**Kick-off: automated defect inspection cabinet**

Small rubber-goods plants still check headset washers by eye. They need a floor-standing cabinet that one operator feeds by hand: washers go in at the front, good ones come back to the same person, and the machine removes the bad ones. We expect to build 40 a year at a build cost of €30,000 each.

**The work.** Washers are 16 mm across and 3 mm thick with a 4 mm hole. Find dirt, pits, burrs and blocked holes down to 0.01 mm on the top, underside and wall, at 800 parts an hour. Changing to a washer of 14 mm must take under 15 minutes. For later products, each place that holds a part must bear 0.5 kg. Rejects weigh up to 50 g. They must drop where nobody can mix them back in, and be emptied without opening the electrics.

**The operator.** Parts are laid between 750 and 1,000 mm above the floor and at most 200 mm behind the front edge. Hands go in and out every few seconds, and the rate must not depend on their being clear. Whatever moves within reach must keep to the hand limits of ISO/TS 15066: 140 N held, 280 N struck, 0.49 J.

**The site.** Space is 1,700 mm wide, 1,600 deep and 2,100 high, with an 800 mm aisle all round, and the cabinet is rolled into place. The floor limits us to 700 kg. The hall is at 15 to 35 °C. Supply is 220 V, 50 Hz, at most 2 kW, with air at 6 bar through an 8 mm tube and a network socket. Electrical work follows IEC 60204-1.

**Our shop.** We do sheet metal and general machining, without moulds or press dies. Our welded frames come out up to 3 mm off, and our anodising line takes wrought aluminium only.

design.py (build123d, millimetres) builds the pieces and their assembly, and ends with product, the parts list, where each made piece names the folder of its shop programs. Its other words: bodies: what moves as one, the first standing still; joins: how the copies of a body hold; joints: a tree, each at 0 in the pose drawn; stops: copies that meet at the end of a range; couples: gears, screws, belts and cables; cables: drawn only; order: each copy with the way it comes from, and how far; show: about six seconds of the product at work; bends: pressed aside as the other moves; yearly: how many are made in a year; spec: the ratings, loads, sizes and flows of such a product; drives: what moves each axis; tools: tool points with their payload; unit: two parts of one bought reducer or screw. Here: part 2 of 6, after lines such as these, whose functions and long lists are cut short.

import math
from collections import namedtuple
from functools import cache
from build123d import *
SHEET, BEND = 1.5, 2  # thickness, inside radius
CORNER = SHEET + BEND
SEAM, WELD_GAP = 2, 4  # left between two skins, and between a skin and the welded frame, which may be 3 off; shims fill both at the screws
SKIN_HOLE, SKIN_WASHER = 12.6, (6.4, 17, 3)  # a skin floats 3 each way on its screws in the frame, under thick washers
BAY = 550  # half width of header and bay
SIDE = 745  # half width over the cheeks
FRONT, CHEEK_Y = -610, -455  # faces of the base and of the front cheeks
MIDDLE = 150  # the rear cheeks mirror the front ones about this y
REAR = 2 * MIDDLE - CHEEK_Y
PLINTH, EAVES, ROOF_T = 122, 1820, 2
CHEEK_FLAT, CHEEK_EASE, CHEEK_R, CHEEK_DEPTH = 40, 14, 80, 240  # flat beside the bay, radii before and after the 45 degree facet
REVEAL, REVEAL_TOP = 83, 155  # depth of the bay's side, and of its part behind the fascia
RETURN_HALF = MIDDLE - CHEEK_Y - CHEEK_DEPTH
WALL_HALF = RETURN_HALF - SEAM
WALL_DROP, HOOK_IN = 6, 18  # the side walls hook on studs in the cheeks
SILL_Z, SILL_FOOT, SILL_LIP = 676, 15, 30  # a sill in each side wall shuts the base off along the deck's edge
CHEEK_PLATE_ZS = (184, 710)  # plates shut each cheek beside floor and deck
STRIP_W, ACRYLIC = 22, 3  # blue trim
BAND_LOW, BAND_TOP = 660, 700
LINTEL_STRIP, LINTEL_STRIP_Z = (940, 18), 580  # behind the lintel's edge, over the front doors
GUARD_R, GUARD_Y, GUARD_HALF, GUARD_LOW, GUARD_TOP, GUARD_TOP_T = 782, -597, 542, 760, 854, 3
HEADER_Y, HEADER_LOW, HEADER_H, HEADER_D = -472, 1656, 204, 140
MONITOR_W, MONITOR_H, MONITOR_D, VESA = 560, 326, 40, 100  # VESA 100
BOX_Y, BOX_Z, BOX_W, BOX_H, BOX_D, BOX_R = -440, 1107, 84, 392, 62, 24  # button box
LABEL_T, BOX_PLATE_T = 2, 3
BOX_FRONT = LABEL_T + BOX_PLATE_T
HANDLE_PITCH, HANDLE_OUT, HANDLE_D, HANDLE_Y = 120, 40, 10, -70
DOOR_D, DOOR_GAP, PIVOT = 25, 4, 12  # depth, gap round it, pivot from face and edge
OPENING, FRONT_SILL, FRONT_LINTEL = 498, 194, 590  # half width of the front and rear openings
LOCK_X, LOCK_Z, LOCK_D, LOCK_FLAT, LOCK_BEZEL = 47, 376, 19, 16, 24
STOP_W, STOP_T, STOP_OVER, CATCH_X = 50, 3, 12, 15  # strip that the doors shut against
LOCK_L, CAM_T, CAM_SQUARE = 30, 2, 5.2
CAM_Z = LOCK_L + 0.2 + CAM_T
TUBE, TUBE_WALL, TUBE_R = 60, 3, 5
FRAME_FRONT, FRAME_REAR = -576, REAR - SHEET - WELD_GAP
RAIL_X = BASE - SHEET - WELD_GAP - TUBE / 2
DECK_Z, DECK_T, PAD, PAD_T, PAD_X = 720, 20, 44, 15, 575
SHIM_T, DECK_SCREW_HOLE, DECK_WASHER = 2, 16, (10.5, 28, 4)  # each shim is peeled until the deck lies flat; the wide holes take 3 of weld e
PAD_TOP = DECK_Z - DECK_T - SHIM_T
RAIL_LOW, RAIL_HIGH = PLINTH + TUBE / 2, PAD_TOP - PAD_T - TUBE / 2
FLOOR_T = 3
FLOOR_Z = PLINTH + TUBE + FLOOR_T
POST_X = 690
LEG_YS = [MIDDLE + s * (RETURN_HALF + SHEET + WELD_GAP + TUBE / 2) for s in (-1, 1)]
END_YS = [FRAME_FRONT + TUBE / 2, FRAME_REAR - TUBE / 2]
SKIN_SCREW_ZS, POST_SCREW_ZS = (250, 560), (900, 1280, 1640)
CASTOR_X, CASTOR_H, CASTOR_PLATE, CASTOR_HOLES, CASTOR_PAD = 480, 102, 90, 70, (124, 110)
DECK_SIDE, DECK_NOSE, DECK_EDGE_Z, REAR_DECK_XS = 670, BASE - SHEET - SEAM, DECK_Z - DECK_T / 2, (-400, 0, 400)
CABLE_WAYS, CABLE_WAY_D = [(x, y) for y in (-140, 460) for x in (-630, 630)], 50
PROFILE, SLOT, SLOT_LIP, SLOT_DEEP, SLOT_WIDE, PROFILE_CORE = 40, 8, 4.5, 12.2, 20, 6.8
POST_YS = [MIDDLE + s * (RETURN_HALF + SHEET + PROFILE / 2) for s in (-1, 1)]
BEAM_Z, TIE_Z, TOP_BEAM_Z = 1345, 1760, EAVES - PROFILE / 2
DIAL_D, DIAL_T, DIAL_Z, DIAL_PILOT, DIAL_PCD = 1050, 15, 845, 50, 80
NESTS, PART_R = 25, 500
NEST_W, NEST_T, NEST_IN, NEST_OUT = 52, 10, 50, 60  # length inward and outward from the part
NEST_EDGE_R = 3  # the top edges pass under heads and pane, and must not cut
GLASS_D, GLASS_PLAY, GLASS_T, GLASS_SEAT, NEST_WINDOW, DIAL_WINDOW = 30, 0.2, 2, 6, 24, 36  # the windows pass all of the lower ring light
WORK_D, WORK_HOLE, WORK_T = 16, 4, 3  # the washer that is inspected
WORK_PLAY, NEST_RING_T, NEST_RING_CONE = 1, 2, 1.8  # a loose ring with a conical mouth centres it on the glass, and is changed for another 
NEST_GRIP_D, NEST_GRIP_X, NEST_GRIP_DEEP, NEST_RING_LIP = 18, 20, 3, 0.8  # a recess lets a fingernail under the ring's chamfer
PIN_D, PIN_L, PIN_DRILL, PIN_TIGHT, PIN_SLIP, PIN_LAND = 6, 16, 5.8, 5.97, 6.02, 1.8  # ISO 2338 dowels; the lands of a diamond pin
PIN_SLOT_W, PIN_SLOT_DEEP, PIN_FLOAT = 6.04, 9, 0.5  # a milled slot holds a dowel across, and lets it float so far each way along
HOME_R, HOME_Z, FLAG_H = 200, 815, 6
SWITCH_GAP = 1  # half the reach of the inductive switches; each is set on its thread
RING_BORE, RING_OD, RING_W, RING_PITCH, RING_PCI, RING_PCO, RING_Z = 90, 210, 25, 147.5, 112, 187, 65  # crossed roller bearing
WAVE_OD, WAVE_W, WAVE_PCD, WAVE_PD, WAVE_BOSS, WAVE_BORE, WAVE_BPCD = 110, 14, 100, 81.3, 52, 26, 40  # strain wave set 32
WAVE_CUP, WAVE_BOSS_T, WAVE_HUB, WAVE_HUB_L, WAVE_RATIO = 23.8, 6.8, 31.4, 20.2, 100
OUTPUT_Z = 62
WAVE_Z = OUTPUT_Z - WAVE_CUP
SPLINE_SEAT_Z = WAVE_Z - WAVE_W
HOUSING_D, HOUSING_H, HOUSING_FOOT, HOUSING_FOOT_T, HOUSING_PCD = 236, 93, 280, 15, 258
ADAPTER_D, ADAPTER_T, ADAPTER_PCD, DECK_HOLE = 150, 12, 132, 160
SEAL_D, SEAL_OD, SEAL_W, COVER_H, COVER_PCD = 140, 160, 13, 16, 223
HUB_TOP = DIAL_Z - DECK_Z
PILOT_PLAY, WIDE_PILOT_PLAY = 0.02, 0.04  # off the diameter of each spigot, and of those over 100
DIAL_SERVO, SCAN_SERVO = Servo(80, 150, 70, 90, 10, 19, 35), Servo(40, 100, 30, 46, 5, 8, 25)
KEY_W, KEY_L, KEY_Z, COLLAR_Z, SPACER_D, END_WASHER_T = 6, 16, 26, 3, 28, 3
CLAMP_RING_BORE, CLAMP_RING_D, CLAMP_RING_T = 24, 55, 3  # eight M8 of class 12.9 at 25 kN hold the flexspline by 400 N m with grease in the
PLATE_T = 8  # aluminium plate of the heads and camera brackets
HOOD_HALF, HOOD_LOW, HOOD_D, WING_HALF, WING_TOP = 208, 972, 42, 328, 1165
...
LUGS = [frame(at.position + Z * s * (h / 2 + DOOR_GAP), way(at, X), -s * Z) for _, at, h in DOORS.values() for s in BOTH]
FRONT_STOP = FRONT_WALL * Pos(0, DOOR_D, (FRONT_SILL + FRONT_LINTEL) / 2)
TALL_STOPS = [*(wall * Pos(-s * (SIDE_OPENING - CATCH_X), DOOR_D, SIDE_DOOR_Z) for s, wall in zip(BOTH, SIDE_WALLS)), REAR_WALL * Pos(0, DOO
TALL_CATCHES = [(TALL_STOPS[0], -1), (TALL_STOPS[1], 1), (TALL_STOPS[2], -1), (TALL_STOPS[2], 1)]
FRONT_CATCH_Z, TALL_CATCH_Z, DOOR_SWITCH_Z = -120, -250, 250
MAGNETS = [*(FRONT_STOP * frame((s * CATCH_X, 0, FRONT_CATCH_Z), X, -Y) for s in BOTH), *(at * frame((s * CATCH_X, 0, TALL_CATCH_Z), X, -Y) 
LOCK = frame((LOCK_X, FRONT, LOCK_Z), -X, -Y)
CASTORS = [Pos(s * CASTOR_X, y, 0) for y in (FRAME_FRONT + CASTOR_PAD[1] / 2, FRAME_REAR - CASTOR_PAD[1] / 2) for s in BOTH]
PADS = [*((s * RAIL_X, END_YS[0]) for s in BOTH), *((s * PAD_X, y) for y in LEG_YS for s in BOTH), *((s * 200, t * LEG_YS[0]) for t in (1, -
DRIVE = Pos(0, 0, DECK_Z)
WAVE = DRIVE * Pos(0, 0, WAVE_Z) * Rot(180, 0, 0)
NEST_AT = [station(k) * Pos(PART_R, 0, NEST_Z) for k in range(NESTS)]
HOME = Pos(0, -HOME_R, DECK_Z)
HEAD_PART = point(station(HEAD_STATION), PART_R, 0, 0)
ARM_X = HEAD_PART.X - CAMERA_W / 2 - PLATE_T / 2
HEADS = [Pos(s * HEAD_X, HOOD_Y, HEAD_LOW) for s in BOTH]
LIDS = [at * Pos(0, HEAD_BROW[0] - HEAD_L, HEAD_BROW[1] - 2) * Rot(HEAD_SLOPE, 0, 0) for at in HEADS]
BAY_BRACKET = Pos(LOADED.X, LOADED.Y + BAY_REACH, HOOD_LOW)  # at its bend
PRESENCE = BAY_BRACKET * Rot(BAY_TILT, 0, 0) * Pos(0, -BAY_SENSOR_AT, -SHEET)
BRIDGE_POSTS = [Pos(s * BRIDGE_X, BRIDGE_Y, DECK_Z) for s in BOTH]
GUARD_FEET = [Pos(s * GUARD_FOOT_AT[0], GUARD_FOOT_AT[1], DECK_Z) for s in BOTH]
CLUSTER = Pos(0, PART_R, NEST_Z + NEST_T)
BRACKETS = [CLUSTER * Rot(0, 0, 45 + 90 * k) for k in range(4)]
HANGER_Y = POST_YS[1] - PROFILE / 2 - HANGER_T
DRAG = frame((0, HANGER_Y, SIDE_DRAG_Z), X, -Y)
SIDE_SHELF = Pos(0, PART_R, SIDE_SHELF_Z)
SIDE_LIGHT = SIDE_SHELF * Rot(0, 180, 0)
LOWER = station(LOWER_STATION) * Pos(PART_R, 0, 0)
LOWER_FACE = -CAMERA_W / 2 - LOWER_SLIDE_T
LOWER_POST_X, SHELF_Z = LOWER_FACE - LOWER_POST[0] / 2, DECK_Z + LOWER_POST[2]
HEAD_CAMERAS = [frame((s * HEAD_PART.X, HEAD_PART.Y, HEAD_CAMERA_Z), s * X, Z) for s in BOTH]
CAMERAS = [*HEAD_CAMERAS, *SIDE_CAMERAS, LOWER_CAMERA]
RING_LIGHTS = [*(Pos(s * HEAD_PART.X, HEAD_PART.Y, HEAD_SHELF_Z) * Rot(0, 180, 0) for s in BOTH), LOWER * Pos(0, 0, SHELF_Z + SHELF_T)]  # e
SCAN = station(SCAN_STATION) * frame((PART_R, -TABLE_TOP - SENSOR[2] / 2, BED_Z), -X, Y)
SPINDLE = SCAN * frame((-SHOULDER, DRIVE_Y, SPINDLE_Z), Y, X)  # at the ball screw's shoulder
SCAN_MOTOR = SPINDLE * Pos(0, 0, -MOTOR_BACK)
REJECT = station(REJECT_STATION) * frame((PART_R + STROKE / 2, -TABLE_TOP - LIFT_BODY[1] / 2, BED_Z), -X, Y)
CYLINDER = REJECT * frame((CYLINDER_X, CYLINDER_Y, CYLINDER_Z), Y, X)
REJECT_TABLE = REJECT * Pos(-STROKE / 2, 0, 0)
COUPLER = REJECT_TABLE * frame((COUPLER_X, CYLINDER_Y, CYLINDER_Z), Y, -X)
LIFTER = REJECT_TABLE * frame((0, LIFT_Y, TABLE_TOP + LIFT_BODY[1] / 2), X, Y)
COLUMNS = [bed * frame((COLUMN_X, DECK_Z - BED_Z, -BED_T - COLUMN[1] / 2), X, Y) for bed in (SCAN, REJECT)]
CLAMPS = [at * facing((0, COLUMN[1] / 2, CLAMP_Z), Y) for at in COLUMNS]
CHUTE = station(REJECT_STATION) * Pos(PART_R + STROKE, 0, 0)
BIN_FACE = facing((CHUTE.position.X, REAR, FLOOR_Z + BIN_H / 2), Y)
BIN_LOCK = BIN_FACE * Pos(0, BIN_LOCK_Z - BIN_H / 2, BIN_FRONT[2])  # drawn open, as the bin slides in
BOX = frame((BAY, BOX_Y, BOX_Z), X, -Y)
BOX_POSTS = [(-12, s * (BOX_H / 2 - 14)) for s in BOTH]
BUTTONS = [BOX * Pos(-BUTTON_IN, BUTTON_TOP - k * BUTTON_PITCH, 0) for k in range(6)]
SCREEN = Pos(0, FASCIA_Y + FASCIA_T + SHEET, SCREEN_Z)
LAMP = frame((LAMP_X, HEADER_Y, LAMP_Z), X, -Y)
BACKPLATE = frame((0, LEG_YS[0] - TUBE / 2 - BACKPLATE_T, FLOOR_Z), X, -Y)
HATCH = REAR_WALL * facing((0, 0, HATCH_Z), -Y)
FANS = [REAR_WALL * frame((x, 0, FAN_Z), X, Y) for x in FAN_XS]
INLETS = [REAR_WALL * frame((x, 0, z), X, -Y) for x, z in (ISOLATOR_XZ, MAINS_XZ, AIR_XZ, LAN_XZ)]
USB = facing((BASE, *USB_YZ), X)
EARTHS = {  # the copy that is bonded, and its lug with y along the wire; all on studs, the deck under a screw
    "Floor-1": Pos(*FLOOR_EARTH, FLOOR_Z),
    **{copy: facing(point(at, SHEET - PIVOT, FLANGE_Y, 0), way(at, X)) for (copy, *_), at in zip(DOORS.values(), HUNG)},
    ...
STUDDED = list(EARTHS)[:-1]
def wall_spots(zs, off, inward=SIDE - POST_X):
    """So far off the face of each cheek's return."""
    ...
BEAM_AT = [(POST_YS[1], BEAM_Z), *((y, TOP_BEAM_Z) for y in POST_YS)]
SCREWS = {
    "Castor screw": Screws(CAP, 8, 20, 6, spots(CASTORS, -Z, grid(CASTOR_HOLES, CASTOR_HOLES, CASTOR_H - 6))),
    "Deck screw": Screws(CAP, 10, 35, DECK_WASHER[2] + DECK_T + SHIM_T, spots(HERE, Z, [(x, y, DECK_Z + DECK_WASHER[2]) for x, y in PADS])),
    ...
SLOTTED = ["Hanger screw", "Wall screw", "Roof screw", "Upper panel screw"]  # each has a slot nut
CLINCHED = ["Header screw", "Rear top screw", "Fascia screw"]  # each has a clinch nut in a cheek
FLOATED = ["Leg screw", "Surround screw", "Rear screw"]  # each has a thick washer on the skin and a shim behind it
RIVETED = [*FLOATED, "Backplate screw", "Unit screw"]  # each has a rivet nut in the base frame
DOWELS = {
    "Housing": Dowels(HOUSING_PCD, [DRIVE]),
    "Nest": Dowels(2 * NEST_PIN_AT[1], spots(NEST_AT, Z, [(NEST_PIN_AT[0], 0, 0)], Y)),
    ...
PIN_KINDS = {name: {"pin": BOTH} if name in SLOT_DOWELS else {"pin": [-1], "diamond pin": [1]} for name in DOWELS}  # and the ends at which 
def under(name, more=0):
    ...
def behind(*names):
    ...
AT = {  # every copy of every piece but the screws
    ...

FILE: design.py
    "Middle rail": [frame((TUBE / 2 - RAIL_X, s * LEG_YS[0], RAIL_HIGH), Y, X) for s in (1, -1)],
    "Outrigger": [frame((s * (RAIL_X + TUBE / 2), y, z), Y, s * X) for z in (RAIL_LOW, RAIL_HIGH) for y in LEG_YS for s in BOTH],
    "Leg": [frame((s * RAIL_X, y, PLINTH + TUBE), s * X if y < 0 else Y, Z) for y in END_YS for s in BOTH],
    "Outer leg": [frame((s * POST_X, y, PLINTH), Y if y < 0 else -Y, Z) for y in LEG_YS for s in BOTH],
    "Floor": [Pos(0, 0, FLOOR_Z - FLOOR_T)],
    "Castor pad": [at * Pos(0, 0, CASTOR_H) for at in CASTORS],
    "Deck pad": [Pos(x, y, PAD_TOP - PAD_T) for x, y in PADS],
    "Deck shim": [Pos(x, y, PAD_TOP) for x, y in PADS], "Deck washer": [Pos(x, y, DECK_Z) for x, y in PADS],
    "Rivet nut": [*(p for name in RIVETED for p in under(name)), *EYES[:2]],
    "Castor": CASTORS, "Castor wheel": CASTORS, "Castor thumb wheel": CASTORS,
    "Deck": [Pos(0, 0, DECK_Z - DECK_T)],
    "Grommet": [Pos(x, y, DECK_Z) for x, y in CABLE_WAYS],
    "Post": [frame((s * POST_X, y, DECK_Z), s * X, Z) for y in reversed(POST_YS) for s in reversed(BOTH)],
    "Beam": [frame((PROFILE / 2 - POST_X, y, z), Y, X) for y, z in BEAM_AT],
    "Tie": [frame((s * POST_X, POST_YS[0] + PROFILE / 2, TIE_Z), X, Y) for s in BOTH],
    "Bridge post": BRIDGE_POSTS, "Bridge": [frame((0, BRIDGE_Y, BRIDGE_LOW + BRIDGE_H / 2), Y, X)],
    "Slot nut": [p for name in SLOTTED for p in under(name, SLOT_LIP)],
    "Skin washer": [p for name in FLOATED for p in under(name, -SHEET - WELD_GAP)], "Skin shim": [p for name in FLOATED for p in under(name)],
    "Seam shim": [*under("Wall screw", -SHEET), *under("Counter side screw")],
    "Clinch nut": behind(*CLINCHED), "Hatch nut": behind("Hatch screw"), "Lintel nut": behind("Lintel screw"), "Hood nut": behind("Bay bracket screw"),
    "Backplate nut": behind("DIN rail screw", "Duct screw", "Amplifier screw"),
    "Drive housing": [DRIVE],
    **{f"{name} {kind}": [at * Pos(s * pitch / 2, 0, -PIN_L / 2) for at in places for s in ends] for name, (pitch, places) in DOWELS.items() for kind, ends in PIN_KINDS[name].items()},
    "Roller bearing outer ring": [DRIVE * Pos(0, 0, RING_Z)], "Roller bearing inner ring": [DRIVE * Pos(0, 0, RING_Z)],
    "Output hub": [DRIVE],
    "Seal cover": [DRIVE * Pos(0, 0, HOUSING_H)],
    "Lip seal": [DRIVE * Pos(0, 0, HOUSING_H + COVER_H) * Rot(180, 0, 0)],
    "Circular spline": [WAVE], "Flexspline": [WAVE], "Wave generator": [WAVE],
    "Clamp ring": [DRIVE * Pos(0, 0, OUTPUT_Z - WAVE_BOSS_T - CLAMP_RING_T)],
    "Motor adapter": [DRIVE], "Dial motor": [DRIVE], "Dial motor rotor": [DRIVE],
    "Shaft spacer": [DRIVE * Pos(0, 0, COLLAR_Z)],
    "Shaft key": [DRIVE * frame((DIAL_SERVO.shaft / 2 - 3.5, 0, KEY_Z), Z, X)],
    "End washer": [DRIVE * Pos(0, 0, WAVE_Z)],
    "Dial": [Pos(0, 0, DIAL_Z)],
    "Dial pin": [Rot(0, 0, 45) * Pos(DIAL_PCD / 2, 0, DIAL_Z - PIN_L / 2)],
    "Nest": NEST_AT,
    "Nest glass": [at * Pos(0, 0, GLASS_SEAT) for at in NEST_AT],
    "Nest ring": [at * Pos(0, 0, GLASS_SEAT + GLASS_T) for at in NEST_AT],
    "Rubber washer": [NEST_AT[k + 1] * Pos(0, 0, GLASS_SEAT + GLASS_T) for k in (REJECT_STATION, 0, SCAN_STATION, LOWER_STATION, HEAD_STATION)],  # a step before each station
    "Home bracket": [HOME],
    "Proximity switch": [Pos(0, -HOME_R, DIAL_Z - FLAG_H - SWITCH_GAP), *(SCAN * Pos(s * LIMIT_X, LIMIT_Y, TABLE_GAP - SWITCH_GAP) for s in BOTH)],
    "Switch nut": [Pos(0, -HOME_R, HOME_Z), *(SCAN * frame((s * LIMIT_X, LIMIT_Y, -BED_T), X, -Z) for s in BOTH), *(at * frame((s * CATCH_X, STOP_T, DOOR_SWITCH_Z), X, Y) for at, s in TALL_CATCHES)],
    "Toothed washer": [DRIVE * Pos(0, 0, WAVE_Z + END_WASHER_T), *(at * Pos(0, 0, EARTH_LUG_T) for at in EARTHS.values())],
    "Column": COLUMNS, "Cable clamp": CLAMPS,
    "Scan bed": [SCAN], "Reject bed": [REJECT],
    "Rail": [bed * Pos(0, RAIL_Y, 0) for bed in (SCAN, REJECT)],
    "Rail pin": [bed * Pos(s * RAIL_PIN_X, RAIL_Y - (RAIL_W + PIN_D) / 2, RAIL_PIN_OUT - RAIL_PIN_L) for bed in (SCAN, REJECT) for s in BOTH],
    "Carriage": [at * Pos(0, RAIL_Y, 0) for at in (SCAN, REJECT_TABLE)],
    "Bearing block": [SPINDLE],
    "Thrust bearing outer ring": [SPINDLE * Pos(0, 0, -k * THRUST[2]) for k in (1, 2)], "Thrust bearing inner ring": [SPINDLE * Pos(0, 0, -k * THRUST[2]) for k in (1, 2)],
    "Bearing retainer": [SPINDLE * Pos(0, 0, -2 * THRUST[2] - RETAINER_T)],
    "Lock nut": [SPINDLE * Pos(0, 0, -2 * THRUST[2]) * Rot(180, 0, 0)],
    "Ball screw": [SPINDLE], "Ball nut": [SPINDLE * Pos(0, 0, SHOULDER - SCAN_TABLE_L / 2)],
    "Scan table": [SPINDLE * Pos(0, 0, SHOULDER - SCAN_TABLE_L / 2)],
    "End block": [SPINDLE * Pos(0, 0, SPAN)],
    "End bearing outer ring": [SPINDLE * Pos(0, 0, SPAN)], "End bearing inner ring": [SPINDLE * Pos(0, 0, SPAN)],
    "Buffer": [SPINDLE * Pos(*BUFFER_AT, BLOCK_LIP), SPINDLE * Pos(*BUFFER_AT, SPAN) * Rot(180, 0, 0)],
    "Coupling": [SPINDLE * Pos(0, 0, -JOURNAL_L - STUB_L - 1)],
    "Motor plate": [SCAN_MOTOR], "Scan motor": [SCAN_MOTOR], "Scan motor rotor": [SCAN_MOTOR],
    "Profile sensor": [SCAN * Pos(0, 0, TABLE_TOP)],
    "Cylinder plate": [CYLINDER], "Transfer cylinder": [CYLINDER], "Transfer rod": [CYLINDER],
    "Nose nut": [CYLINDER * Pos(0, 0, CYLINDER_PLATE_T)],
    "Floating joint": [COUPLER], "Rod nut": [COUPLER * Pos(0, 0, COUPLER_L)],
    "Reject table": [REJECT_TABLE],
    "Lift cylinder": [LIFTER], "Lift slider": [LIFTER],
    "Cup holder": [LIFTER * Pos(0, 0, -LIFT_PLATE)],
    "Vacuum cup": [LIFTER * Pos(0, 0, -LIFT_PLATE - HOLDER_L)],
    "Chute": [CHUTE * Pos(0, 0, CHUTE_LOW)], "Chute flange": [CHUTE * Pos(0, 0, DECK_Z)],
    "Bin tunnel": [Pos(CHUTE.position.X, TUNNEL_Y, FLOOR_Z)], "Reject bin": [Pos(CHUTE.position.X, REAR - BIN_L / 2, FLOOR_Z)],
    "Bin front": [BIN_FACE], "Bin magnet": [BIN_FACE * Pos(0, s * BIN_MAGNET_Y, 0) for s in BOTH],
    "Pull cup": [BIN_FACE * Pos(0, PULL_CUP_Z - BIN_H / 2, -SHEET - PULL_CUP[2])],
    "Bin lock barrel": [BIN_LOCK], "Bin lock plug": [BIN_LOCK], "Bin lock key": [BIN_LOCK], "Bin lock cam": [BIN_LOCK * Pos(0, 0, -CAM_Z)], "Bin lock ring": [BIN_LOCK * Pos(0, 0, -BIN_FRONT[2] - SHEET)],
    "Camera": CAMERAS, "Head lens": HEAD_CAMERAS, "Lens": CAMERAS[2:], "Ring light": RING_LIGHTS,
    "Lower post": [LOWER * Pos(LOWER_POST_X, LOWER_Y, DECK_Z)],
    "Lower slide": [LOWER * frame((LOWER_FACE, 0, LOWER_CAMERA_Z), Y, X)],
    "Light shelf": [LOWER * Pos(0, 0, SHELF_Z)],
    "Guide pin": [LOWER * frame((-CAMERA_W / 2, LOWER_Y, LOWER_PIN_Z), Y, -X), frame((0, HANGER_Y - PLATE_T, SIDE_PIN_Z), X, Y)],
    "Clamp knob": [LOWER * frame((-CAMERA_W / 2, LOWER_Y, LOWER_KNOB_Z), Y, X), frame((0, HANGER_Y - PLATE_T, SIDE_KNOB_Z), X, -Y)],
    "Hanger": [frame((0, HANGER_Y + HANGER_T, HANGER_LOW), X, -Y)],
    "Drag screw": [DRAG], "Drag pad": [DRAG * Pos(0, 0, PLATE_T)], "Drag washer": [DRAG * Pos(0, 0, PLATE_T + WASHER[2])], "Wave washer": [DRAG * Pos(0, 0, PLATE_T + 2 * WASHER[2])],
    "Side slide": [CLUSTER * frame((0, HANGER_Y - PART_R, CARRIER_Z + PLATE_T), X, -Y)],
    "Camera carrier": [CLUSTER * Pos(0, 0, CARRIER_Z)],
    "Camera bracket": [at * frame((0, -CAMERA_W / 2, 0), X, -Y) for at in BRACKETS],
    "Light post": [Pos(0, PART_R + LIGHT_POST_Y, DECK_Z)], "Side light shelf": [SIDE_SHELF], "Side light": [SIDE_LIGHT],
    "Hood plate": [frame((0, HOOD_BACK, HOOD_LOW), X, -Y)],
    "Hood": [Pos(0, HOOD_Y, HOOD_LOW)], "Left wing": [Pos(-HEAD_X, HOOD_Y, HOOD_LOW)], "Right wing": [Pos(HEAD_X, HOOD_Y, HOOD_LOW)],
    **{name: [at * frame((s * HEAD_W / 2, 0, 0), Y, X) for at in HEADS] for s, name in zip(BOTH, ("Head side", "Right head side"))},
    "Head shelf": [frame((s * HEAD_X, HEAD_PART.Y, HEAD_SHELF_Z), s * X, Z) for s in BOTH],
    "Head floor": [at * Pos(0, 0, PLATE_T / 2) * Rot(0, 90 - 90 * s, 0) for s, at in zip(BOTH, HEADS)],
    "Head back": [frame((s * HEAD_X, HOOD_Y - PLATE_T / 2, HEAD_BACK_LOW), s * X, -s * Y) for s in BOTH],
    "Head rib": [at * Pos(0, y, -LID_T) for at in LIDS for y in RIB_YS], "Head lid": LIDS,
    "Head window": [at * Pos(0, 2 - HEAD_L, PLATE_T) for at in HEADS],
    "Head grommet": [frame((s * HEAD_CABLE[0], HOOD_BACK, HEAD_CABLE[1]), X, Y) for s in BOTH],
    "Bay bracket": [BAY_BRACKET], "Bay sensor": [PRESENCE],
    "Pane bush": [*under("Pane screw"), *under("Pane corner screw")],
    "Camera arm": [frame((s * ARM_X, HOOD_Y - PLATE_T, ARM_LOW), Y, X) for s in BOTH],
    "Smoked pane": [Pos(0, PANE_Y, PANE_LOW)],
    "Upper panel": [frame((0, PANEL_BACK, HOOD_TOP + PANEL_GAP), X, -Y)], "Upper panel grommet": [frame((x, PANEL_BACK, z), X, Y) for x, z in PANEL_WAYS],
    **{name: [at for at, s in CHEEKS.values() if s == hand] for hand, name in zip(BOTH, ("Left cheek", "Right cheek"))},
    "Cheek plate": [at * Pos(0, 0, z - PLINTH) * Rot(0, 90 + 90 * s, 0) for at, s in CHEEKS.values() for z in CHEEK_PLATE_ZS],
    "Hook stud": wall_spots(SKIN_SCREW_ZS, -SHEET, HOOK_IN),
    "Trim strip": [frame((s * (BAY + CORNER + STRIP_W / 2), CHEEK_Y, BAND_TOP), X, -Y) for s in BOTH],
    "Side wall": [at * Pos(0, 0, PLINTH) for at in SIDE_WALLS], "Sill": [at * Pos(0, 0, SILL_Z) for at in SIDE_WALLS],
    "Rear wall": [REAR_WALL * Pos(0, 0, PLINTH)], "Hatch": [HATCH], "Hatch handle": [HATCH * Pos(0, HANDLE_Y, SHEET)],
    "Surround": [FRONT_WALL * Pos(0, 0, FRONT_SILL)], "Plinth": [FRONT_WALL * Pos(0, 0, PLINTH)],
    "Trim band": [frame((0, FRONT, BAND_LOW), X, -Y)], "Lintel strip": [frame((0, FRONT + SHEET + ACRYLIC, LINTEL_STRIP_Z), X, -Y)],
    "Counter": [Pos(0, FRONT, BAND_TOP + 1)],
    "Guard": [Pos(0, GUARD_Y, GUARD_LOW)], "Guard top": [Pos(0, 0, GUARD_TOP)], "Guard foot": GUARD_FEET,
    "Header": [Pos(0, HEADER_Y, HEADER_LOW)], "Roof": [Pos(0, MIDDLE, EAVES)],
    "Fascia": [SCREEN * frame((0, -SHEET, 0), X, -Y)], "Fascia frame": [SCREEN * Pos(0, -SHEET, 0)],
    "Monitor": [SCREEN], "Monitor strap": [SCREEN * Pos(0, MONITOR_D, 0)],
    "Lamp foot": [LAMP], "Lamp lens": [LAMP],
    "Box band": [BOX], "Box plate": [BOX * Pos(0, 0, -BOX_FRONT)], "Box label": [BOX * Pos(0, 0, -LABEL_T)], "Box cover": [BOX * Pos(0, 0, -BOX_D)],
    "Box spacer": [BOX * Pos(x, y, LABEL_T - BOX_D) for x, y in BOX_POSTS],
    "Selector": BUTTONS[:1], "Button barrel": BUTTONS[1:5],
    "Start button": [BUTTONS[1]], "Pause button": [BUTTONS[2]], "Reset button": [BUTTONS[3]], "Light button": [BUTTONS[4]],
    "Stop barrel": [BUTTONS[5]], "Stop button": [BUTTONS[5]],
    "Panel nut": [*(at * Pos(0, 0, -BOX_FRONT) for at in BUTTONS), *(at * Pos(0, 0, -SHEET) for at in (*INLETS, USB))],
    "Lamp nut": [LAMP * Pos(0, 0, -SHEET)],
    "Left door": HUNG[:1], "Right door": HUNG[1:2], "Side door": HUNG[2:4], "Rear door": HUNG[4:],
    "Keeper stud": [KEEPER], "Eye bolt": EYES,
    "Hinge lug": LUGS, "Pivot screw": LUGS, "Pivot washer": LUGS[::2],
    "Front door stop": [FRONT_STOP], "Tall door stop": TALL_STOPS[:2], "Rear door stop": TALL_STOPS[2:],
    "Door magnet": MAGNETS, "Magnet nut": [at * Pos(0, 0, -STOP_T) * Rot(180, 0, 0) for at in MAGNETS],
    "Door switch": [at * frame((s * CATCH_X, SHEET + SWITCH_GAP - DOOR_D, DOOR_SWITCH_Z), X, -Y) for at, s in TALL_CATCHES],
    "Lock barrel": [LOCK], "Lock plug": [LOCK], "Lock key": [LOCK], "Lock cam": [LOCK * Pos(0, 0, -CAM_Z)], "Lock ring": [LOCK * Pos(0, 0, -SHEET)],
    "Backplate": [BACKPLATE],
    "DIN rail": [BACKPLATE * Pos(DIN_X, y, 0) for y in DIN_YS], "Cable duct": [BACKPLATE * Pos(DIN_X, y, 0) for y in DUCT_YS],
    **{name: [BACKPLATE * Pos(x, DIN_YS[rail], DIN_H)] for name, (rail, x, *_) in MODULES.items()},
    **{name: [BACKPLATE * Pos(x, y, 0)] for name, (x, y, *_) in AMPLIFIERS.items()},
    **{name: [Pos(x, y, FLOOR_Z) * Rot(0, 0, 180 if name == "Air regulator" else 0)] for name, (x, y, *_) in FLOOR_UNITS.items()},  # gauge and bowl face the hatch
    "Light board": [BACKPLATE * Pos(*BOARD_XY, STANDOFF_L - BACKPLATE_T)],
    "Board standoff": [BACKPLATE * Pos(*p) for p in grid(*BOARD_HOLES, -BACKPLATE_T, *BOARD_XY)],
    "Fan": FANS, "Isolator": INLETS[:1], "Mains inlet": INLETS[1:2], "Air inlet": INLETS[2:3], "Network socket": INLETS[3:], "USB socket": [USB],
    "Earth stud": [EARTHS[copy] * Pos(0, 0, -FLOOR_T if copy == "Floor-1" else -SHEET) for copy in STUDDED],
    "Earth lug": list(EARTHS.values()), "Earth nut": [EARTHS[copy] * Pos(0, 0, EARTH_LUG_T + TOOTHED_T) for copy in STUDDED],
}


# Sketches and features that the pieces share. The features work on the part that is being built.

CUT = Mode.SUBTRACT
UP = (Align.CENTER, Align.CENTER, Align.MIN)
DOWN = (Align.CENTER, Align.CENTER, Align.MAX)


def outline(points, plane=Plane.XY):
    """A polygon; a third number rounds that corner."""
    with BuildSketch(plane) as sketch:
        Polygon(*[p[:2] for p in points], align=None)
        for x, y, r in (p for p in points if len(p) > 2):
            fillet(sketch.vertices().sort_by_distance((x, y, 0))[0], r)
    return sketch.sketch


def mirrored(half):
    return [*half, *((-p[0], *p[1:]) for p in reversed(half))]


def fold(line, plane, t=SHEET, r=BEND):
    """Section of folded sheet that lies to the left of a line; a third number is that bend's inside radius."""
    points = [Vector(*p[:2]) for p in line]
    ways = [(b - a).normalized() for a, b in zip(points, points[1:])]
    lefts = [Vector(-w.Y, w.X) for w in ways]
    near, far = [line[0]], [tuple(points[0] + lefts[0] * t)[:2]]
    for given, p, a, b in zip(line[1:], points[1:], lefts, lefts[1:]):
        inside, turns_left = (given[2] if len(given) > 2 else r), a.cross(b).Z > 0
        q = p + (a + b) * (t / (1 + a.dot(b)))
        near.append((p.X, p.Y, inside + t * turns_left))
        far.append((q.X, q.Y, inside + t * (not turns_left)))
    return outline([*near, line[-1], tuple(points[-1] + lefts[-1] * t)[:2], *reversed(far)], plane)


def chamfered(points):
    """A turned section as (radius, z); a third number is a lead-in chamfer at that corner."""
    out = []
    for a, p, b in zip([points[-1], *points], points, [*points[1:], points[0]]):
        here = Vector(*p[:2])
        out += [tuple(here + (Vector(*q[:2]) - here).normalized() * p[2])[:2] for q in (a, b)] if len(p) > 2 else [p]
    return out


def turned(points):
    revolve(outline(chamfered(points), Plane.XZ), Axis.Z)


def block(xs, ys, zs, mode=Mode.ADD):
    with Locations((min(xs), min(ys), min(zs))):
        Box(*(abs(b - a) for a, b in (xs, ys, zs)), align=Align.MIN, mode=mode)


def about(size, middle=0):
    return middle - size / 2, middle + size / 2


def rod(d, z0, z1, at=HERE, mode=Mode.ADD):
    with Locations(*[p * Pos(0, 0, min(z0, z1)) for p in (at if isinstance(at, list) else [at])]):
        Cylinder(d / 2, abs(z1 - z0), align=UP, mode=mode)


def hexagon(af, z0, z1, mode=Mode.ADD):
    corners = [tuple(p)[:2] for p in circle(af / math.cos(math.pi / 6), 6, 0)]
    extrude(outline(corners, Plane.XY.offset(min(z0, z1))), abs(z1 - z0), mode=mode)


def rounded(w, h, r, x=0, y=0):
    return [(x + i * w / 2, y + j * h / 2, r) for i, j in ((-1, -1), (1, -1), (1, 1), (-1, 1))]


def seen_from(piece, places):
    """Places in the product, as they lie on the first copy of a piece."""
    return [AT[piece][0].inverse() * p for p in places]


def clearance(piece, *names, sunk=False):
    for name in names:
        s = SCREWS[name]
        rod(CLEAR[s.d], 0, -s.grip, seen_from(piece, s.spots), CUT)
        if sunk:
            rod(SINK[s.d], 0, 25, seen_from(piece, s.spots), CUT)


def wide_holes(piece, name, d=SKIN_HOLE):
    rod(d, 0, -SCREWS[name].grip, seen_from(piece, SCREWS[name].spots), CUT)

def slots(piece, name, play):
    """Clearance holes that are drawn out along each spot's y, by so much each way."""
    s = SCREWS[name]
    for at in seen_from(piece, s.spots):
        with BuildSketch(Plane(at)) as slot:
            SlotOverall(CLEAR[s.d] + 2 * play, CLEAR[s.d], rotation=90)
        extrude(slot.sketch, -s.grip, mode=CUT)


def tap(d, start, end, places):
    """A blind tapped hole along -z, with its tap drill three pitches deeper."""
    rod(d, -start, -end, places, CUT)
    rod(round(d - PITCH[d] + 0.01, 1), -end, -end - 3 * PITCH[d], places, CUT)


def tapped(piece, *names, through=False):
    for name in names:
        s = SCREWS[name]
        tap(s.d, s.grip, s.length + (15 if through else 2 * PITCH[s.d]), seen_from(piece, s.spots))


def dowel_mouths(piece, name, ends):
    pitch, places = DOWELS[name]
    return seen_from(piece, [at * Pos(s * pitch / 2, 0) for at in places for s in ends])


def dowel_holes(piece, name, d, through=0, ends=BOTH):
    """Reamed holes for pairs of dowels, tight or slip: through a plate so thick, or blind with the drill a little deeper."""
    mouths, inward = dowel_mouths(piece, name, ends), -1 if d == PIN_TIGHT else 1
    rod(d, 0, inward * (through or PIN_L / 2 + 1), mouths, CUT)
    if not through:
        rod(PIN_DRILL, 0, inward * (PIN_L / 2 + 1.5), mouths, CUT)


def slot_place(piece, name):
    return dowel_mouths(piece, name, [1])[0]


def dowel_slot(at, depth=PIN_SLOT_DEEP):
    """The slot points at the first dowel, or at the pilot."""
    with BuildSketch(Plane(at)) as slot:
        SlotCenterToCenter(2 * PIN_FLOAT, PIN_SLOT_W)
    extrude(slot.sketch, depth, mode=CUT)


def rivet_holes(piece):
    places = seen_from(piece, AT["Rivet nut"])
    rod(RIVET_NUT_D, 0, -TUBE_WALL, places, CUT)
    with Locations(*places):
        Cone(RIVET_NUT_D / 2, RIVET_NUT_D / 2 + LEAD_IN, LEAD_IN, align=DOWN, mode=CUT)


def clinch_holes(piece, nuts, d, t=SHEET):
    rod(CLINCH[d][0], 0, -t, seen_from(piece, AT[nuts]), CUT)


def stud_holes(piece, t=SHEET):
    rod(STUD_D, 0, t, seen_from(piece, AT["Earth stud"] + AT["Keeper stud"] + AT["Hook stud"]), CUT)


def lock_hole(piece, lock, t):
    """Its flats keep the barrel from turning."""
    with BuildSketch(Plane(seen_from(piece, [lock])[0])) as hole:
        Circle(LOCK_D / 2 + 0.1)
        Rectangle(2 * LOCK_D, LOCK_FLAT + 0.2, mode=Mode.INTERSECT)
    extrude(hole.sketch, -t, mode=CUT)


def seat(d, mouth, floor):
    """A bore on the axis, with a lead-in at its mouth."""
    section = [(0, mouth), (d / 2 + LEAD_IN, mouth), (d / 2, mouth + math.copysign(LEAD_IN, floor - mouth)), (d / 2, floor), (0, floor)]
    revolve(outline(section, Plane.XZ), Axis.Z, mode=CUT)


def setting_slot(x, low, high, t, w=SLOT_W):
    with BuildSketch() as slot:
        with Locations((x, (low + high) / 2)):
            SlotOverall(high - low + 2 * SETTING + PIN_D, w, rotation=90)
    extrude(slot.sketch, t, mode=CUT)


# Base frame

def tube(length):
    extrude(outline(rounded(TUBE, TUBE, TUBE_R)), length)
    extrude(outline(rounded(TUBE - 2 * TUBE_WALL, TUBE - 2 * TUBE_WALL, TUBE_R - TUBE_WALL)), length, mode=CUT)


def vent(z):
    """Lets the air out of a tube that is welded shut."""
    rod(6.6, 0, TUBE, frame((0, 0, z), Z, Y), CUT)


@cache
def make_long_rail():
    with BuildPart() as part:
        tube(FRAME_REAR - FRAME_FRONT)
    return part.part


@cache
def make_end_rail():
    with BuildPart() as part:
        tube(2 * RAIL_X - TUBE)
        vent(RAIL_X - TUBE / 2)
    return part.part


@cache
def make_middle_rail():
    with BuildPart() as part:
        tube(2 * RAIL_X - TUBE)
        rivet_holes("Middle rail")
    return part.part


@cache
def make_outrigger():
    with BuildPart() as part:
        tube(POST_X - RAIL_X - TUBE)
        vent(TUBE / 3)
    return part.part


@cache
def make_leg():
    with BuildPart() as part:
        tube(RAIL_HIGH - RAIL_LOW - TUBE)
        rivet_holes("Leg")
    return part.part


@cache
def make_outer_leg():
    with BuildPart() as part:
        tube(RAIL_HIGH - RAIL_LOW + TUBE)
        rivet_holes("Outer leg")
    return part.part


def into_cheek():
    """The edge of floor and deck inside the right front cheek, up to its side: the cheek slides over it along x."""
    reveal, side = CHEEK_Y + REVEAL + WELD_GAP, SIDE - SHEET - WELD_GAP
    facet = BAY + CHEEK_FLAT - CHEEK_Y - (SHEET + WELD_GAP) * math.sqrt(2)
    return reveal, side, [(facet + reveal, reveal), (side, side - facet, CHEEK_R - SHEET - WELD_GAP)]


def both_ends(points):
    """Points along the right front corner, and their fellows along the right rear one."""
    return [*points, *((x, 2 * MIDDLE - y, *r) for x, y, *r in reversed(points))]


@cache
def make_floor():
    inner, outer, (leg_in, leg_out) = RAIL_X - TUBE / 2 - 1, RAIL_X + TUBE / 2 - 6, about(TUBE + 2, POST_X)
    wall, (leg_front, leg_rear) = MIDDLE - WALL_HALF + SHEET + WELD_GAP, about(TUBE + 2, LEG_YS[0])
    reveal, side, facet = into_cheek()
    wing = [(outer, reveal), *facet, (side, leg_rear - 1), (leg_out, leg_rear - 1), (leg_out, leg_front), (leg_in, leg_front), (leg_in, wall), (side, wall)]
    with BuildPart() as part:
        extrude(outline(mirrored([(inner, FRAME_FRONT + 6), (inner, FRAME_FRONT + TUBE + 1), (outer, FRAME_FRONT + TUBE + 1), *both_ends(wing),
                                  (outer, FRAME_REAR - TUBE - 1), (inner, FRAME_REAR - TUBE - 1), (inner, FRAME_REAR - 6)])), FLOOR_T)
        rivet_holes("Floor")
        stud_holes("Floor", FLOOR_T)
    return part.part


@cache
def make_castor_pad():
    with BuildPart() as part:
        extrude(outline(rounded(*CASTOR_PAD, 6)), PLINTH - CASTOR_H)
        tapped("Castor pad", "Castor screw", through=True)
    return part.part


@cache
def make_deck_pad():
    with BuildPart() as part:
        extrude(outline(rounded(PAD, PAD, 4)), PAD_T)
        tapped("Deck pad", "Deck screw", through=True)
    return part.part


@cache
def make_deck():
    ear, (reveal, side, facet) = MIDDLE - RETURN_HALF - SHEET - SEAM, into_cheek()
    half = [(DECK_NOSE, FRONT + SHEET, 6), *both_ends([(DECK_NOSE, reveal, 2), *facet, (side, ear, 2), (DECK_SIDE, ear, 2)]), (DECK_NOSE, REAR - SHEET, 6)]
    window = [(LOWER_FACE - 6, -20, 3), (20, -20, 3), (20, 50, 3), (LOWER_FACE - 1, 50, 3), (LOWER_FACE - 1, 8), (LOWER_FACE - 6, 8, 3)]
    with BuildPart() as part:
        extrude(outline(mirrored(half)), DECK_T)
        rod(DECK_HOLE, 0, DECK_T, mode=CUT)
        rod(CABLE_WAY_D, 0, DECK_T, [Pos(x, y) for x, y in CABLE_WAYS], CUT)
        rod(CHUTE_D + 2, 0, DECK_T, CHUTE, CUT)
        extrude(outline(window, Plane(LOWER)), DECK_T, mode=CUT)
        rod(DECK_SCREW_HOLE, 0, DECK_T, [Pos(x, y) for x, y in PADS], CUT)
        clearance("Deck", "Post screw", "Bridge foot screw", "Column screw", "Lower post screw", "Light post screw", "Guard foot screw")
        tapped("Deck", "Housing screw", "Home screw", "Chute screw", "Earth screw", through=True)
        tap(6, 0, DECK_T, seen_from("Deck", EYES[2:]))
        tapped("Deck", "Counter screw", "Counter side screw", "Rear deck screw")
        for name in ("Housing", "Column", "Bridge"):
            dowel_holes("Deck", name, PIN_TIGHT, DECK_T)
    return part.part


# Upper frame

def profile_section():
    """Outline and voids of the 40 x 40 profile."""
    face, lip, floor = PROFILE / 2, PROFILE / 2 - SLOT_LIP, PROFILE / 2 - SLOT_DEEP
    groove = [(-SLOT / 2, face), (-SLOT / 2, lip), (-SLOT_WIDE / 2, lip), (-SLOT_WIDE / 2, lip - 2.2), (-4.5, floor)]
    side = [(-face, face, 3), *mirrored(groove)]
    rim = [(*tuple(Vector(x, y).rotate(Axis.Z, -90 * k))[:2], *r) for k in range(4) for x, y, *r in side]
    return rim, [rounded(6, 6, 1, x, y) for x, y, _ in grid(30, 30, 0)]


def profile(length):
    rim, voids = profile_section()
    extrude(outline(rim), length)
    for void in voids:
        extrude(outline(void), length, mode=CUT)
    rod(PROFILE_CORE, 0, length, mode=CUT)


@cache
def make_post():
    with BuildPart() as part:
        profile(EAVES - DECK_Z)
        tapped("Post", "Post screw")
        clearance("Post", "Beam screw", "Tie screw", sunk=True)
        rod(SINK[8], PROFILE / 2 - SLOT_DEEP, PROFILE, frame((0, 0, TIE_Z - DECK_Z), X, -Y), CUT)  # sunk on both sides, so that one post suits all corners
    return part.part


@cache
def make_beam():
    with BuildPart() as part:
        profile(2 * POST_X - PROFILE)
        tapped("Beam", "Beam screw")
    return part.part


@cache
def make_tie():
    with BuildPart() as part:
        profile(POST_YS[1] - POST_YS[0] - PROFILE)
        tapped("Tie", "Tie screw")
    return part.part


@cache
def make_bridge_post():
    with BuildPart() as part:
        Box(BRIDGE_POST_W, BRIDGE_D, BRIDGE_LOW - DECK_Z, align=UP)
        tapped("Bridge post", "Bridge foot screw", "Bridge screw", "Pane corner screw")
        for d in (PIN_SLIP, PIN_TIGHT):  # foot and head
            dowel_holes("Bridge post", "Bridge", d)
    return part.part


@cache
def make_bridge():
    with BuildPart() as part:
        Box(BRIDGE_D, BRIDGE_H, 2 * BRIDGE_HALF)
        clearance("Bridge", "Bridge screw")
        tapped("Bridge", "Hood screw", "Pane screw")
        dowel_holes("Bridge", "Bridge", PIN_SLIP)
        dowel_holes("Bridge", "Hood", PIN_TIGHT)
    return part.part


# Dial drive

HOUSING_SECTION = [
    (ADAPTER_D / 2, 0, 1), (HOUSING_FOOT / 2, 0, 1), (HOUSING_FOOT / 2, HOUSING_FOOT_T, 1), (HOUSING_D / 2, HOUSING_FOOT_T), (HOUSING_D / 2, HOUSING_H, 1),
    (RING_OD / 2, HOUSING_H, 1), (RING_OD / 2, RING_Z), (RING_PITCH / 2 + 7, RING_Z), (RING_PITCH / 2 + 7, RING_Z - 3), (WAVE_OD / 2 + 3, RING_Z - 3, 0.5), (WAVE_OD / 2 + 3, SPLINE_SEAT_Z + 10),
    (WAVE_OD / 2, SPLINE_SEAT_Z + 10, 1), (WAVE_OD / 2, SPLINE_SEAT_Z), (WAVE_PCD / 2 - 6, SPLINE_SEAT_Z, 0.5), (WAVE_PCD / 2 - 6, ADAPTER_T, 0.5), (ADAPTER_D / 2, ADAPTER_T)]
HUB_SECTION = [
    (0, OUTPUT_Z - 5), ((WAVE_BORE - PILOT_PLAY) / 2, OUTPUT_Z - 5, 0.5), ((WAVE_BORE - PILOT_PLAY) / 2, OUTPUT_Z), (WAVE_BOSS / 2, OUTPUT_Z, 0.5), (WAVE_BOSS / 2, RING_Z),
    ((RING_BORE - PILOT_PLAY) / 2, RING_Z, 1), ((RING_BORE - PILOT_PLAY) / 2, RING_Z + RING_W), (SEAL_D / 2, RING_Z + RING_W, 2), (SEAL_D / 2, HUB_TOP, 2),
    ((DIAL_PILOT - PILOT_PLAY) / 2, HUB_TOP), ((DIAL_PILOT - PILOT_PLAY) / 2, HUB_TOP + 12, 1), (0, HUB_TOP + 12)]
COVER_SECTION = [
    (SEAL_D / 2 + 3, -2.5, 0.5), ((RING_OD - WIDE_PILOT_PLAY) / 2, -2.5, 0.5), ((RING_OD - WIDE_PILOT_PLAY) / 2, 0), (HOUSING_D / 2, 0, 0.5), (HOUSING_D / 2, COVER_H, 1),
    (SEAL_OD / 2, COVER_H, 1), (SEAL_OD / 2, COVER_H - SEAL_W), (SEAL_D / 2 + 3, COVER_H - SEAL_W)]


def ring_section(bore, od, t, edge=0.5):
    return [(bore / 2, 0, edge), (od / 2, 0, edge), (od / 2, t, edge), (bore / 2, t, edge)]


ADAPTER_SECTION = ring_section(DIAL_SERVO.pilot, ADAPTER_D - WIDE_PILOT_PLAY, ADAPTER_T, 1)
SPACER_SECTION = ring_section(DIAL_SERVO.shaft + 0.1, SPACER_D, WAVE_Z - WAVE_HUB_L - COLLAR_Z, 0.3)
NEST_RING_BORE, NEST_RING_D = WORK_D + WORK_PLAY, GLASS_D - GLASS_PLAY
NEST_RING_SECTION = [(NEST_RING_BORE / 2, 0), (NEST_RING_D / 2, 0, NEST_RING_LIP), (NEST_RING_D / 2, NEST_RING_T, 0.2), (NEST_RING_BORE / 2, NEST_RING_T, NEST_RING_CONE)]


@cache
def make_drive_housing():
    with BuildPart() as part:
        turned(HOUSING_SECTION)
        clearance("Drive housing", "Housing screw")
        tapped("Drive housing", "Outer ring screw", "Cover screw", "Adapter screw")
        tapped("Drive housing", "Spline screw", through=True)
        dowel_holes("Drive housing", "Housing", PIN_SLIP, HOUSING_FOOT_T, ends=[-1])
        dowel_slot(slot_place("Drive housing", "Housing"))
    return part.part


@cache
def make_output_hub():
    with BuildPart() as part:
        turned(HUB_SECTION)
        clearance("Output hub", "Hub screw", sunk=True)
        tapped("Output hub", "Flexspline screw", "Dial screw")
        for d, floor in ((PIN_TIGHT, -1), (PIN_DRILL, -3)):
            rod(d, floor, PIN_L, seen_from("Output hub", AT["Dial pin"]), CUT)
    return part.part


@cache
def make_seal_cover():
    with BuildPart() as part:
        turned(COVER_SECTION)
        clearance("Seal cover", "Cover screw")
    return part.part


@cache
def make_motor_adapter():
    with BuildPart() as part:
        turned(ADAPTER_SECTION)
        clearance("Motor adapter", "Adapter screw")
        tapped("Motor adapter", "Dial motor screw", through=True)
    return part.part


@cache
def make_shaft_spacer():
    with BuildPart() as part:
        turned(SPACER_SECTION)
    return part.part


@cache
def make_end_washer():
    with BuildPart() as part:
        rod(SPACER_D, 0, END_WASHER_T)
        clearance("End washer", "Shaft screw")
    return part.part


@cache
def make_clamp_ring():
    with BuildPart() as part:
        rod(CLAMP_RING_D, 0, CLAMP_RING_T)
        rod(CLAMP_RING_BORE, 0, CLAMP_RING_T, mode=CUT)
        clearance("Clamp ring", "Flexspline screw")
    return part.part


@cache
def make_dial():
    with BuildPart() as part:
        rod(DIAL_D, 0, DIAL_T)
        rod(DIAL_PILOT, 0, DIAL_T, mode=CUT)
        rod(DIAL_WINDOW, 0, -DIAL_T, seen_from("Dial", NEST_AT), CUT)
        clearance("Dial", "Dial screw", sunk=True)
        tapped("Dial", "Nest screw", "Home flag", through=True)
        dowel_holes("Dial", "Nest", PIN_TIGHT, DIAL_T)
        dowel_slot(*seen_from("Dial", AT["Dial pin"]), PIN_L + DIAL_T)
    return part.part


@cache
def make_nest():
    with BuildPart() as part:
        extrude(outline(rounded(NEST_IN + NEST_OUT, NEST_W, 5, (NEST_OUT - NEST_IN) / 2)), NEST_T)
        fillet(part.edges().group_by(Axis.Z)[-1], NEST_EDGE_R)
        rod(NEST_WINDOW, 0, NEST_T, mode=CUT)
        seat(GLASS_D + GLASS_PLAY, NEST_T, GLASS_SEAT)
        rod(NEST_GRIP_D, NEST_T - NEST_GRIP_DEEP, NEST_T, Pos(NEST_GRIP_X, 0), CUT)
        clearance("Nest", "Nest screw", sunk=True)
        dowel_holes("Nest", "Nest", PIN_SLIP, NEST_T)
    return part.part


@cache
def make_nest_ring():
    with BuildPart() as part:
        turned(NEST_RING_SECTION)
    return part.part


@cache
def make_home_bracket():
    top = HOME_Z - DECK_Z
    with BuildPart() as part:
        extrude(fold([(-56, 0), (-20, 0), (-20, top - STOP_T), (14, top - STOP_T)], Plane.YZ, STOP_T, STOP_T), 17, both=True)
        clearance("Home bracket", "Home screw")
        rod(8, top - STOP_T, top, mode=CUT)  # M8 x 1 of the switch
    return part.part


# Scan slide and reject picker

COLUMN_SLOT_DEEP = COLUMN[1] / 2 + slot_place("Column", "Column").position.Y + PIN_D / 2 + PIN_FLOAT  # the foot's slot is open to the bed's side


@cache
def make_column():
    with BuildPart() as part:
        Box(*COLUMN, align=UP)
        tapped("Column", "Column screw", "Bed screw", "Cable clamp screw")
        dowel_holes("Column", "Column", PIN_SLIP, ends=[-1])
        with BuildSketch(Plane.XZ.offset(COLUMN[1] / 2)):
            SlotCenterToCenter(PIN_L, PIN_SLOT_W, rotation=90)
        extrude(amount=-COLUMN_SLOT_DEEP, mode=CUT)
        dowel_holes("Column", "Bed", PIN_TIGHT)
    return part.part


def bed(piece, x0, x1):
    extrude(outline(rounded(x1 - x0, BED_HIGH - BED_LOW, 4, (x0 + x1) / 2, (BED_LOW + BED_HIGH) / 2)), -BED_T)
    clearance(piece, "Bed screw", "Rail screw")
    dowel_holes(piece, "Bed", PIN_SLIP, BED_T)
    rod(PIN_TIGHT, -BED_T, RAIL_PIN_L, seen_from(piece, AT["Rail pin"]), CUT)


@cache
def make_scan_bed():
    with BuildPart() as part:
        bed("Scan bed", -SHOULDER - MOTOR_BACK, SPAN - SHOULDER + END_BLOCK_T + 3)
        clearance("Scan bed", "Block screw")
        dowel_holes("Scan bed", "Block", PIN_TIGHT, BED_T)
        rod(8, 0, -2 * BED_T, seen_from("Scan bed", AT["Proximity switch"][1:]), CUT)  # M8 x 1 of the limit switches
    return part.part


@cache
def make_reject_bed():
    with BuildPart() as part:
        bed("Reject bed", COLUMN_X - COLUMN[0] / 2, RAIL_L / 2 + 5)
        clearance("Reject bed", "Cylinder plate screw")
        dowel_holes("Reject bed", "Cylinder", PIN_TIGHT, BED_T)
    return part.part


def upright(w, axis_z, z0, z1):
    """A block that stands on the bed, drawn round the axis that it carries."""
    extrude(outline([(-w / 2, -axis_z), (w / 2, -axis_z), (w / 2, BLOCK_H - axis_z, 4), (-w / 2, BLOCK_H - axis_z, 4)], Plane.XY.offset(z0)), z1 - z0)


@cache
def make_bearing_block():
    with BuildPart() as part:
        upright(BLOCK_W, SPINDLE_Z, -THRUST_SEAT, BLOCK_LIP)
        seat(THRUST[1], -THRUST_SEAT, 0)
        rod(THRUST[1] - 4, 0, BLOCK_LIP, mode=CUT)
        tapped("Bearing block", "Block screw", "Retainer screw")
        dowel_holes("Bearing block", "Block", PIN_SLIP)
        tap(4, 0, 30, seen_from("Bearing block", AT["Buffer"][:1]))
    return part.part


@cache
def make_end_block():
    with BuildPart() as part:
        upright(BLOCK_W, SPINDLE_Z, 0, END_BLOCK_T)
        seat(END_SEAT, 0, FLOATING[2])
        rod(FLOATING[1] - 3, 0, END_BLOCK_T, mode=CUT)
        tapped("End block", "Block screw")
        dowel_holes("End block", "Block", PIN_SLIP)
        tap(4, 0, 30, seen_from("End block", AT["Buffer"][1:]))
    return part.part


@cache
def make_motor_plate():
    with BuildPart() as part:
        upright(BLOCK_W, SPINDLE_Z, 0, MOTOR_PLATE_T)
        seat(SCAN_SERVO.pilot, 0, MOTOR_PLATE_T)
        tapped("Motor plate", "Block screw")
        dowel_holes("Motor plate", "Block", PIN_SLIP)
        tapped("Motor plate", "Scan motor screw", through=True)
    return part.part


@cache
def make_bearing_retainer():
    with BuildPart() as part:
        extrude(outline(rounded(38, 38, 4)), RETAINER_T)
        rod(THRUST[1] - 4, 0, RETAINER_T, mode=CUT)
        clearance("Bearing retainer", "Retainer screw")
    return part.part


@cache
def make_scan_table():
    top, step, low, half = TABLE_TOP - SPINDLE_Z, CARRIAGE_H - SPINDLE_Z, TABLE_GAP - SPINDLE_Z, NUT_FLANGE / 2 + 1
    with BuildPart() as part:
        extrude(outline([(TABLE_LOW - DRIVE_Y, step), (3 - half, step, 8), (3 - half, low, 2), (half, low, 2), (half, top, 4), (TABLE_LOW - DRIVE_Y, top)]), SCAN_TABLE_L)
        seat(NUT_D, 0, SCAN_TABLE_L)
        clearance("Scan table", "Scan table screw", sunk=True)
        tapped("Scan table", "Ball nut screw", "Sensor screw")
    return part.part


@cache
def make_cylinder_plate():
    with BuildPart() as part:
        upright(CYLINDER_PLATE_W, CYLINDER_Z, 0, CYLINDER_PLATE_T)
        seat(NOSE_D + 0.1, 0, CYLINDER_PLATE_T)
        tapped("Cylinder plate", "Cylinder plate screw")
        dowel_holes("Cylinder plate", "Cylinder", PIN_SLIP)
    return part.part


@cache
def make_reject_table():
    half, notch, top = REJECT_TABLE_L / 2, CYLINDER_Y - COUPLER_D, CYLINDER_Y + 12
    with BuildPart() as part:
        extrude(outline([(-half, TABLE_LOW), (half, TABLE_LOW), (half, top), (COUPLER_X, top), (COUPLER_X, notch, 8), (-half, notch)], Plane.XY.offset(CARRIAGE_H)), TABLE_TOP - CARRIAGE_H)
        clearance("Reject table", "Reject table screw", sunk=True)
        tapped("Reject table", "Lifter screw")
        tap(6, 0, half - COUPLER_X, seen_from("Reject table", [COUPLER]))
    return part.part


@cache
def make_chute():
    with BuildPart() as part:
        rod(CHUTE_D, 0, CHUTE_TOP - CHUTE_LOW)
        rod(CHUTE_D - 2 * CHUTE_WALL, 0, CHUTE_TOP - CHUTE_LOW, mode=CUT)
    return part.part


@cache
def make_chute_flange():
    with BuildPart() as part:
        rod(CHUTE_FLANGE, 0, CHUTE_FLANGE_T)
        rod(CHUTE_D + 0.4, 0, CHUTE_FLANGE_T, mode=CUT)
        clearance("Chute flange", "Chute screw")
    return part.part


@cache
def make_bin_tunnel():
    half, length = TUNNEL_W / 2, FRAME_REAR - TUNNEL_Y
    with BuildPart() as part:
        extrude(fold([(half, 0), (half, TUNNEL_H), (-half, TUNNEL_H), (-half, 0)], Plane.XZ.offset(-length)), length - CORNER, dir=-Y)
        extrude(fold([(length, TUNNEL_H), (0, TUNNEL_H), (0, 0)], Plane.YZ), half - CORNER, both=True)
        rod(CHUTE_D + 2 * WELD_GAP, 0, TUNNEL_H, Pos(0, CHUTE.position.Y - TUNNEL_Y), CUT)
        cam_y = point(BIN_LOCK, 0, 0, CAM_T / 2 - CAM_Z).Y - TUNNEL_Y
        block((-22, 11), about(CAM_T + 2, cam_y), (TUNNEL_H - SHEET, TUNNEL_H), CUT)  # the lock's cam swings up into it
    return part.part


@cache
def make_reject_bin():
    with BuildPart() as part:
        extrude(fold([(-BIN_W / 2, BIN_H), (-BIN_W / 2, 0), (BIN_W / 2, 0), (BIN_W / 2, BIN_H)], Plane.XZ), BIN_L / 2 - CORNER, both=True)
        extrude(fold([(-BIN_L / 2, BIN_H), (-BIN_L / 2, 0), (BIN_L / 2, 0), (BIN_L / 2, BIN_H)], Plane.YZ), BIN_W / 2 - CORNER, both=True)
        extrude(outline(rounded(*BIN_PULL, 0, BIN_PULL_Z), Plane.XZ.offset(-BIN_L / 2)), SHEET, mode=CUT)  # finger pull
        lock_hole("Reject bin", BIN_LOCK, BIN_FRONT[2] + SHEET)
    return part.part


@cache
def make_bin_front():
    w, h, t = BIN_FRONT
    with BuildPart() as part:
        extrude(outline(rounded(w, h, 8)), t)
        extrude(outline(rounded(*BIN_PULL, 0, BIN_PULL_Z - BIN_H / 2)), t, mode=CUT)
        rod(BIN_MAGNET[0] + 0.2, 0, t, seen_from("Bin front", AT["Bin magnet"]), CUT)
        lock_hole("Bin front", BIN_LOCK, t)
    return part.part


@cache
def make_pull_cup():
    w, h, d = PULL_CUP
    with BuildPart() as part:
        extrude(fold([(-w / 2, d), (-w / 2, 0), (w / 2, 0), (w / 2, d)], Plane.XZ), h / 2 - CORNER, both=True)
        extrude(fold([(-h / 2, d), (-h / 2, 0), (h / 2, 0), (h / 2, d)], Plane.YZ), w / 2 - CORNER, both=True)
    return part.part


# Camera stations

@cache
def make_lower_post():
    with BuildPart() as part:
        Box(*LOWER_POST, align=UP)
        tapped("Lower post", "Lower post screw", "Shelf screw")
        rod(PIN_TIGHT, 0, 30, seen_from("Lower post", AT["Guide pin"][:1]), CUT)
        tap(6, 0, 30, seen_from("Lower post", AT["Clamp knob"][:1]))
    return part.part


@cache
def make_lower_slide():
    pin, knob, edge = LOWER_PIN_Z - LOWER_CAMERA_Z, LOWER_KNOB_Z - LOWER_CAMERA_Z, LOWER_Y + 14
    top = knob + SETTING + 9
    with BuildPart() as part:
        extrude(outline([(-15, -CAMERA_L, 4), (15, -CAMERA_L, 4), (edge, -16, 6), (edge, top, 4), (16, top, 4), (-15, 0, 6)]), LOWER_SLIDE_T)
        setting_slot(LOWER_Y, pin, knob, LOWER_SLIDE_T)
        clearance("Lower slide", "Lower camera screw")
    return part.part
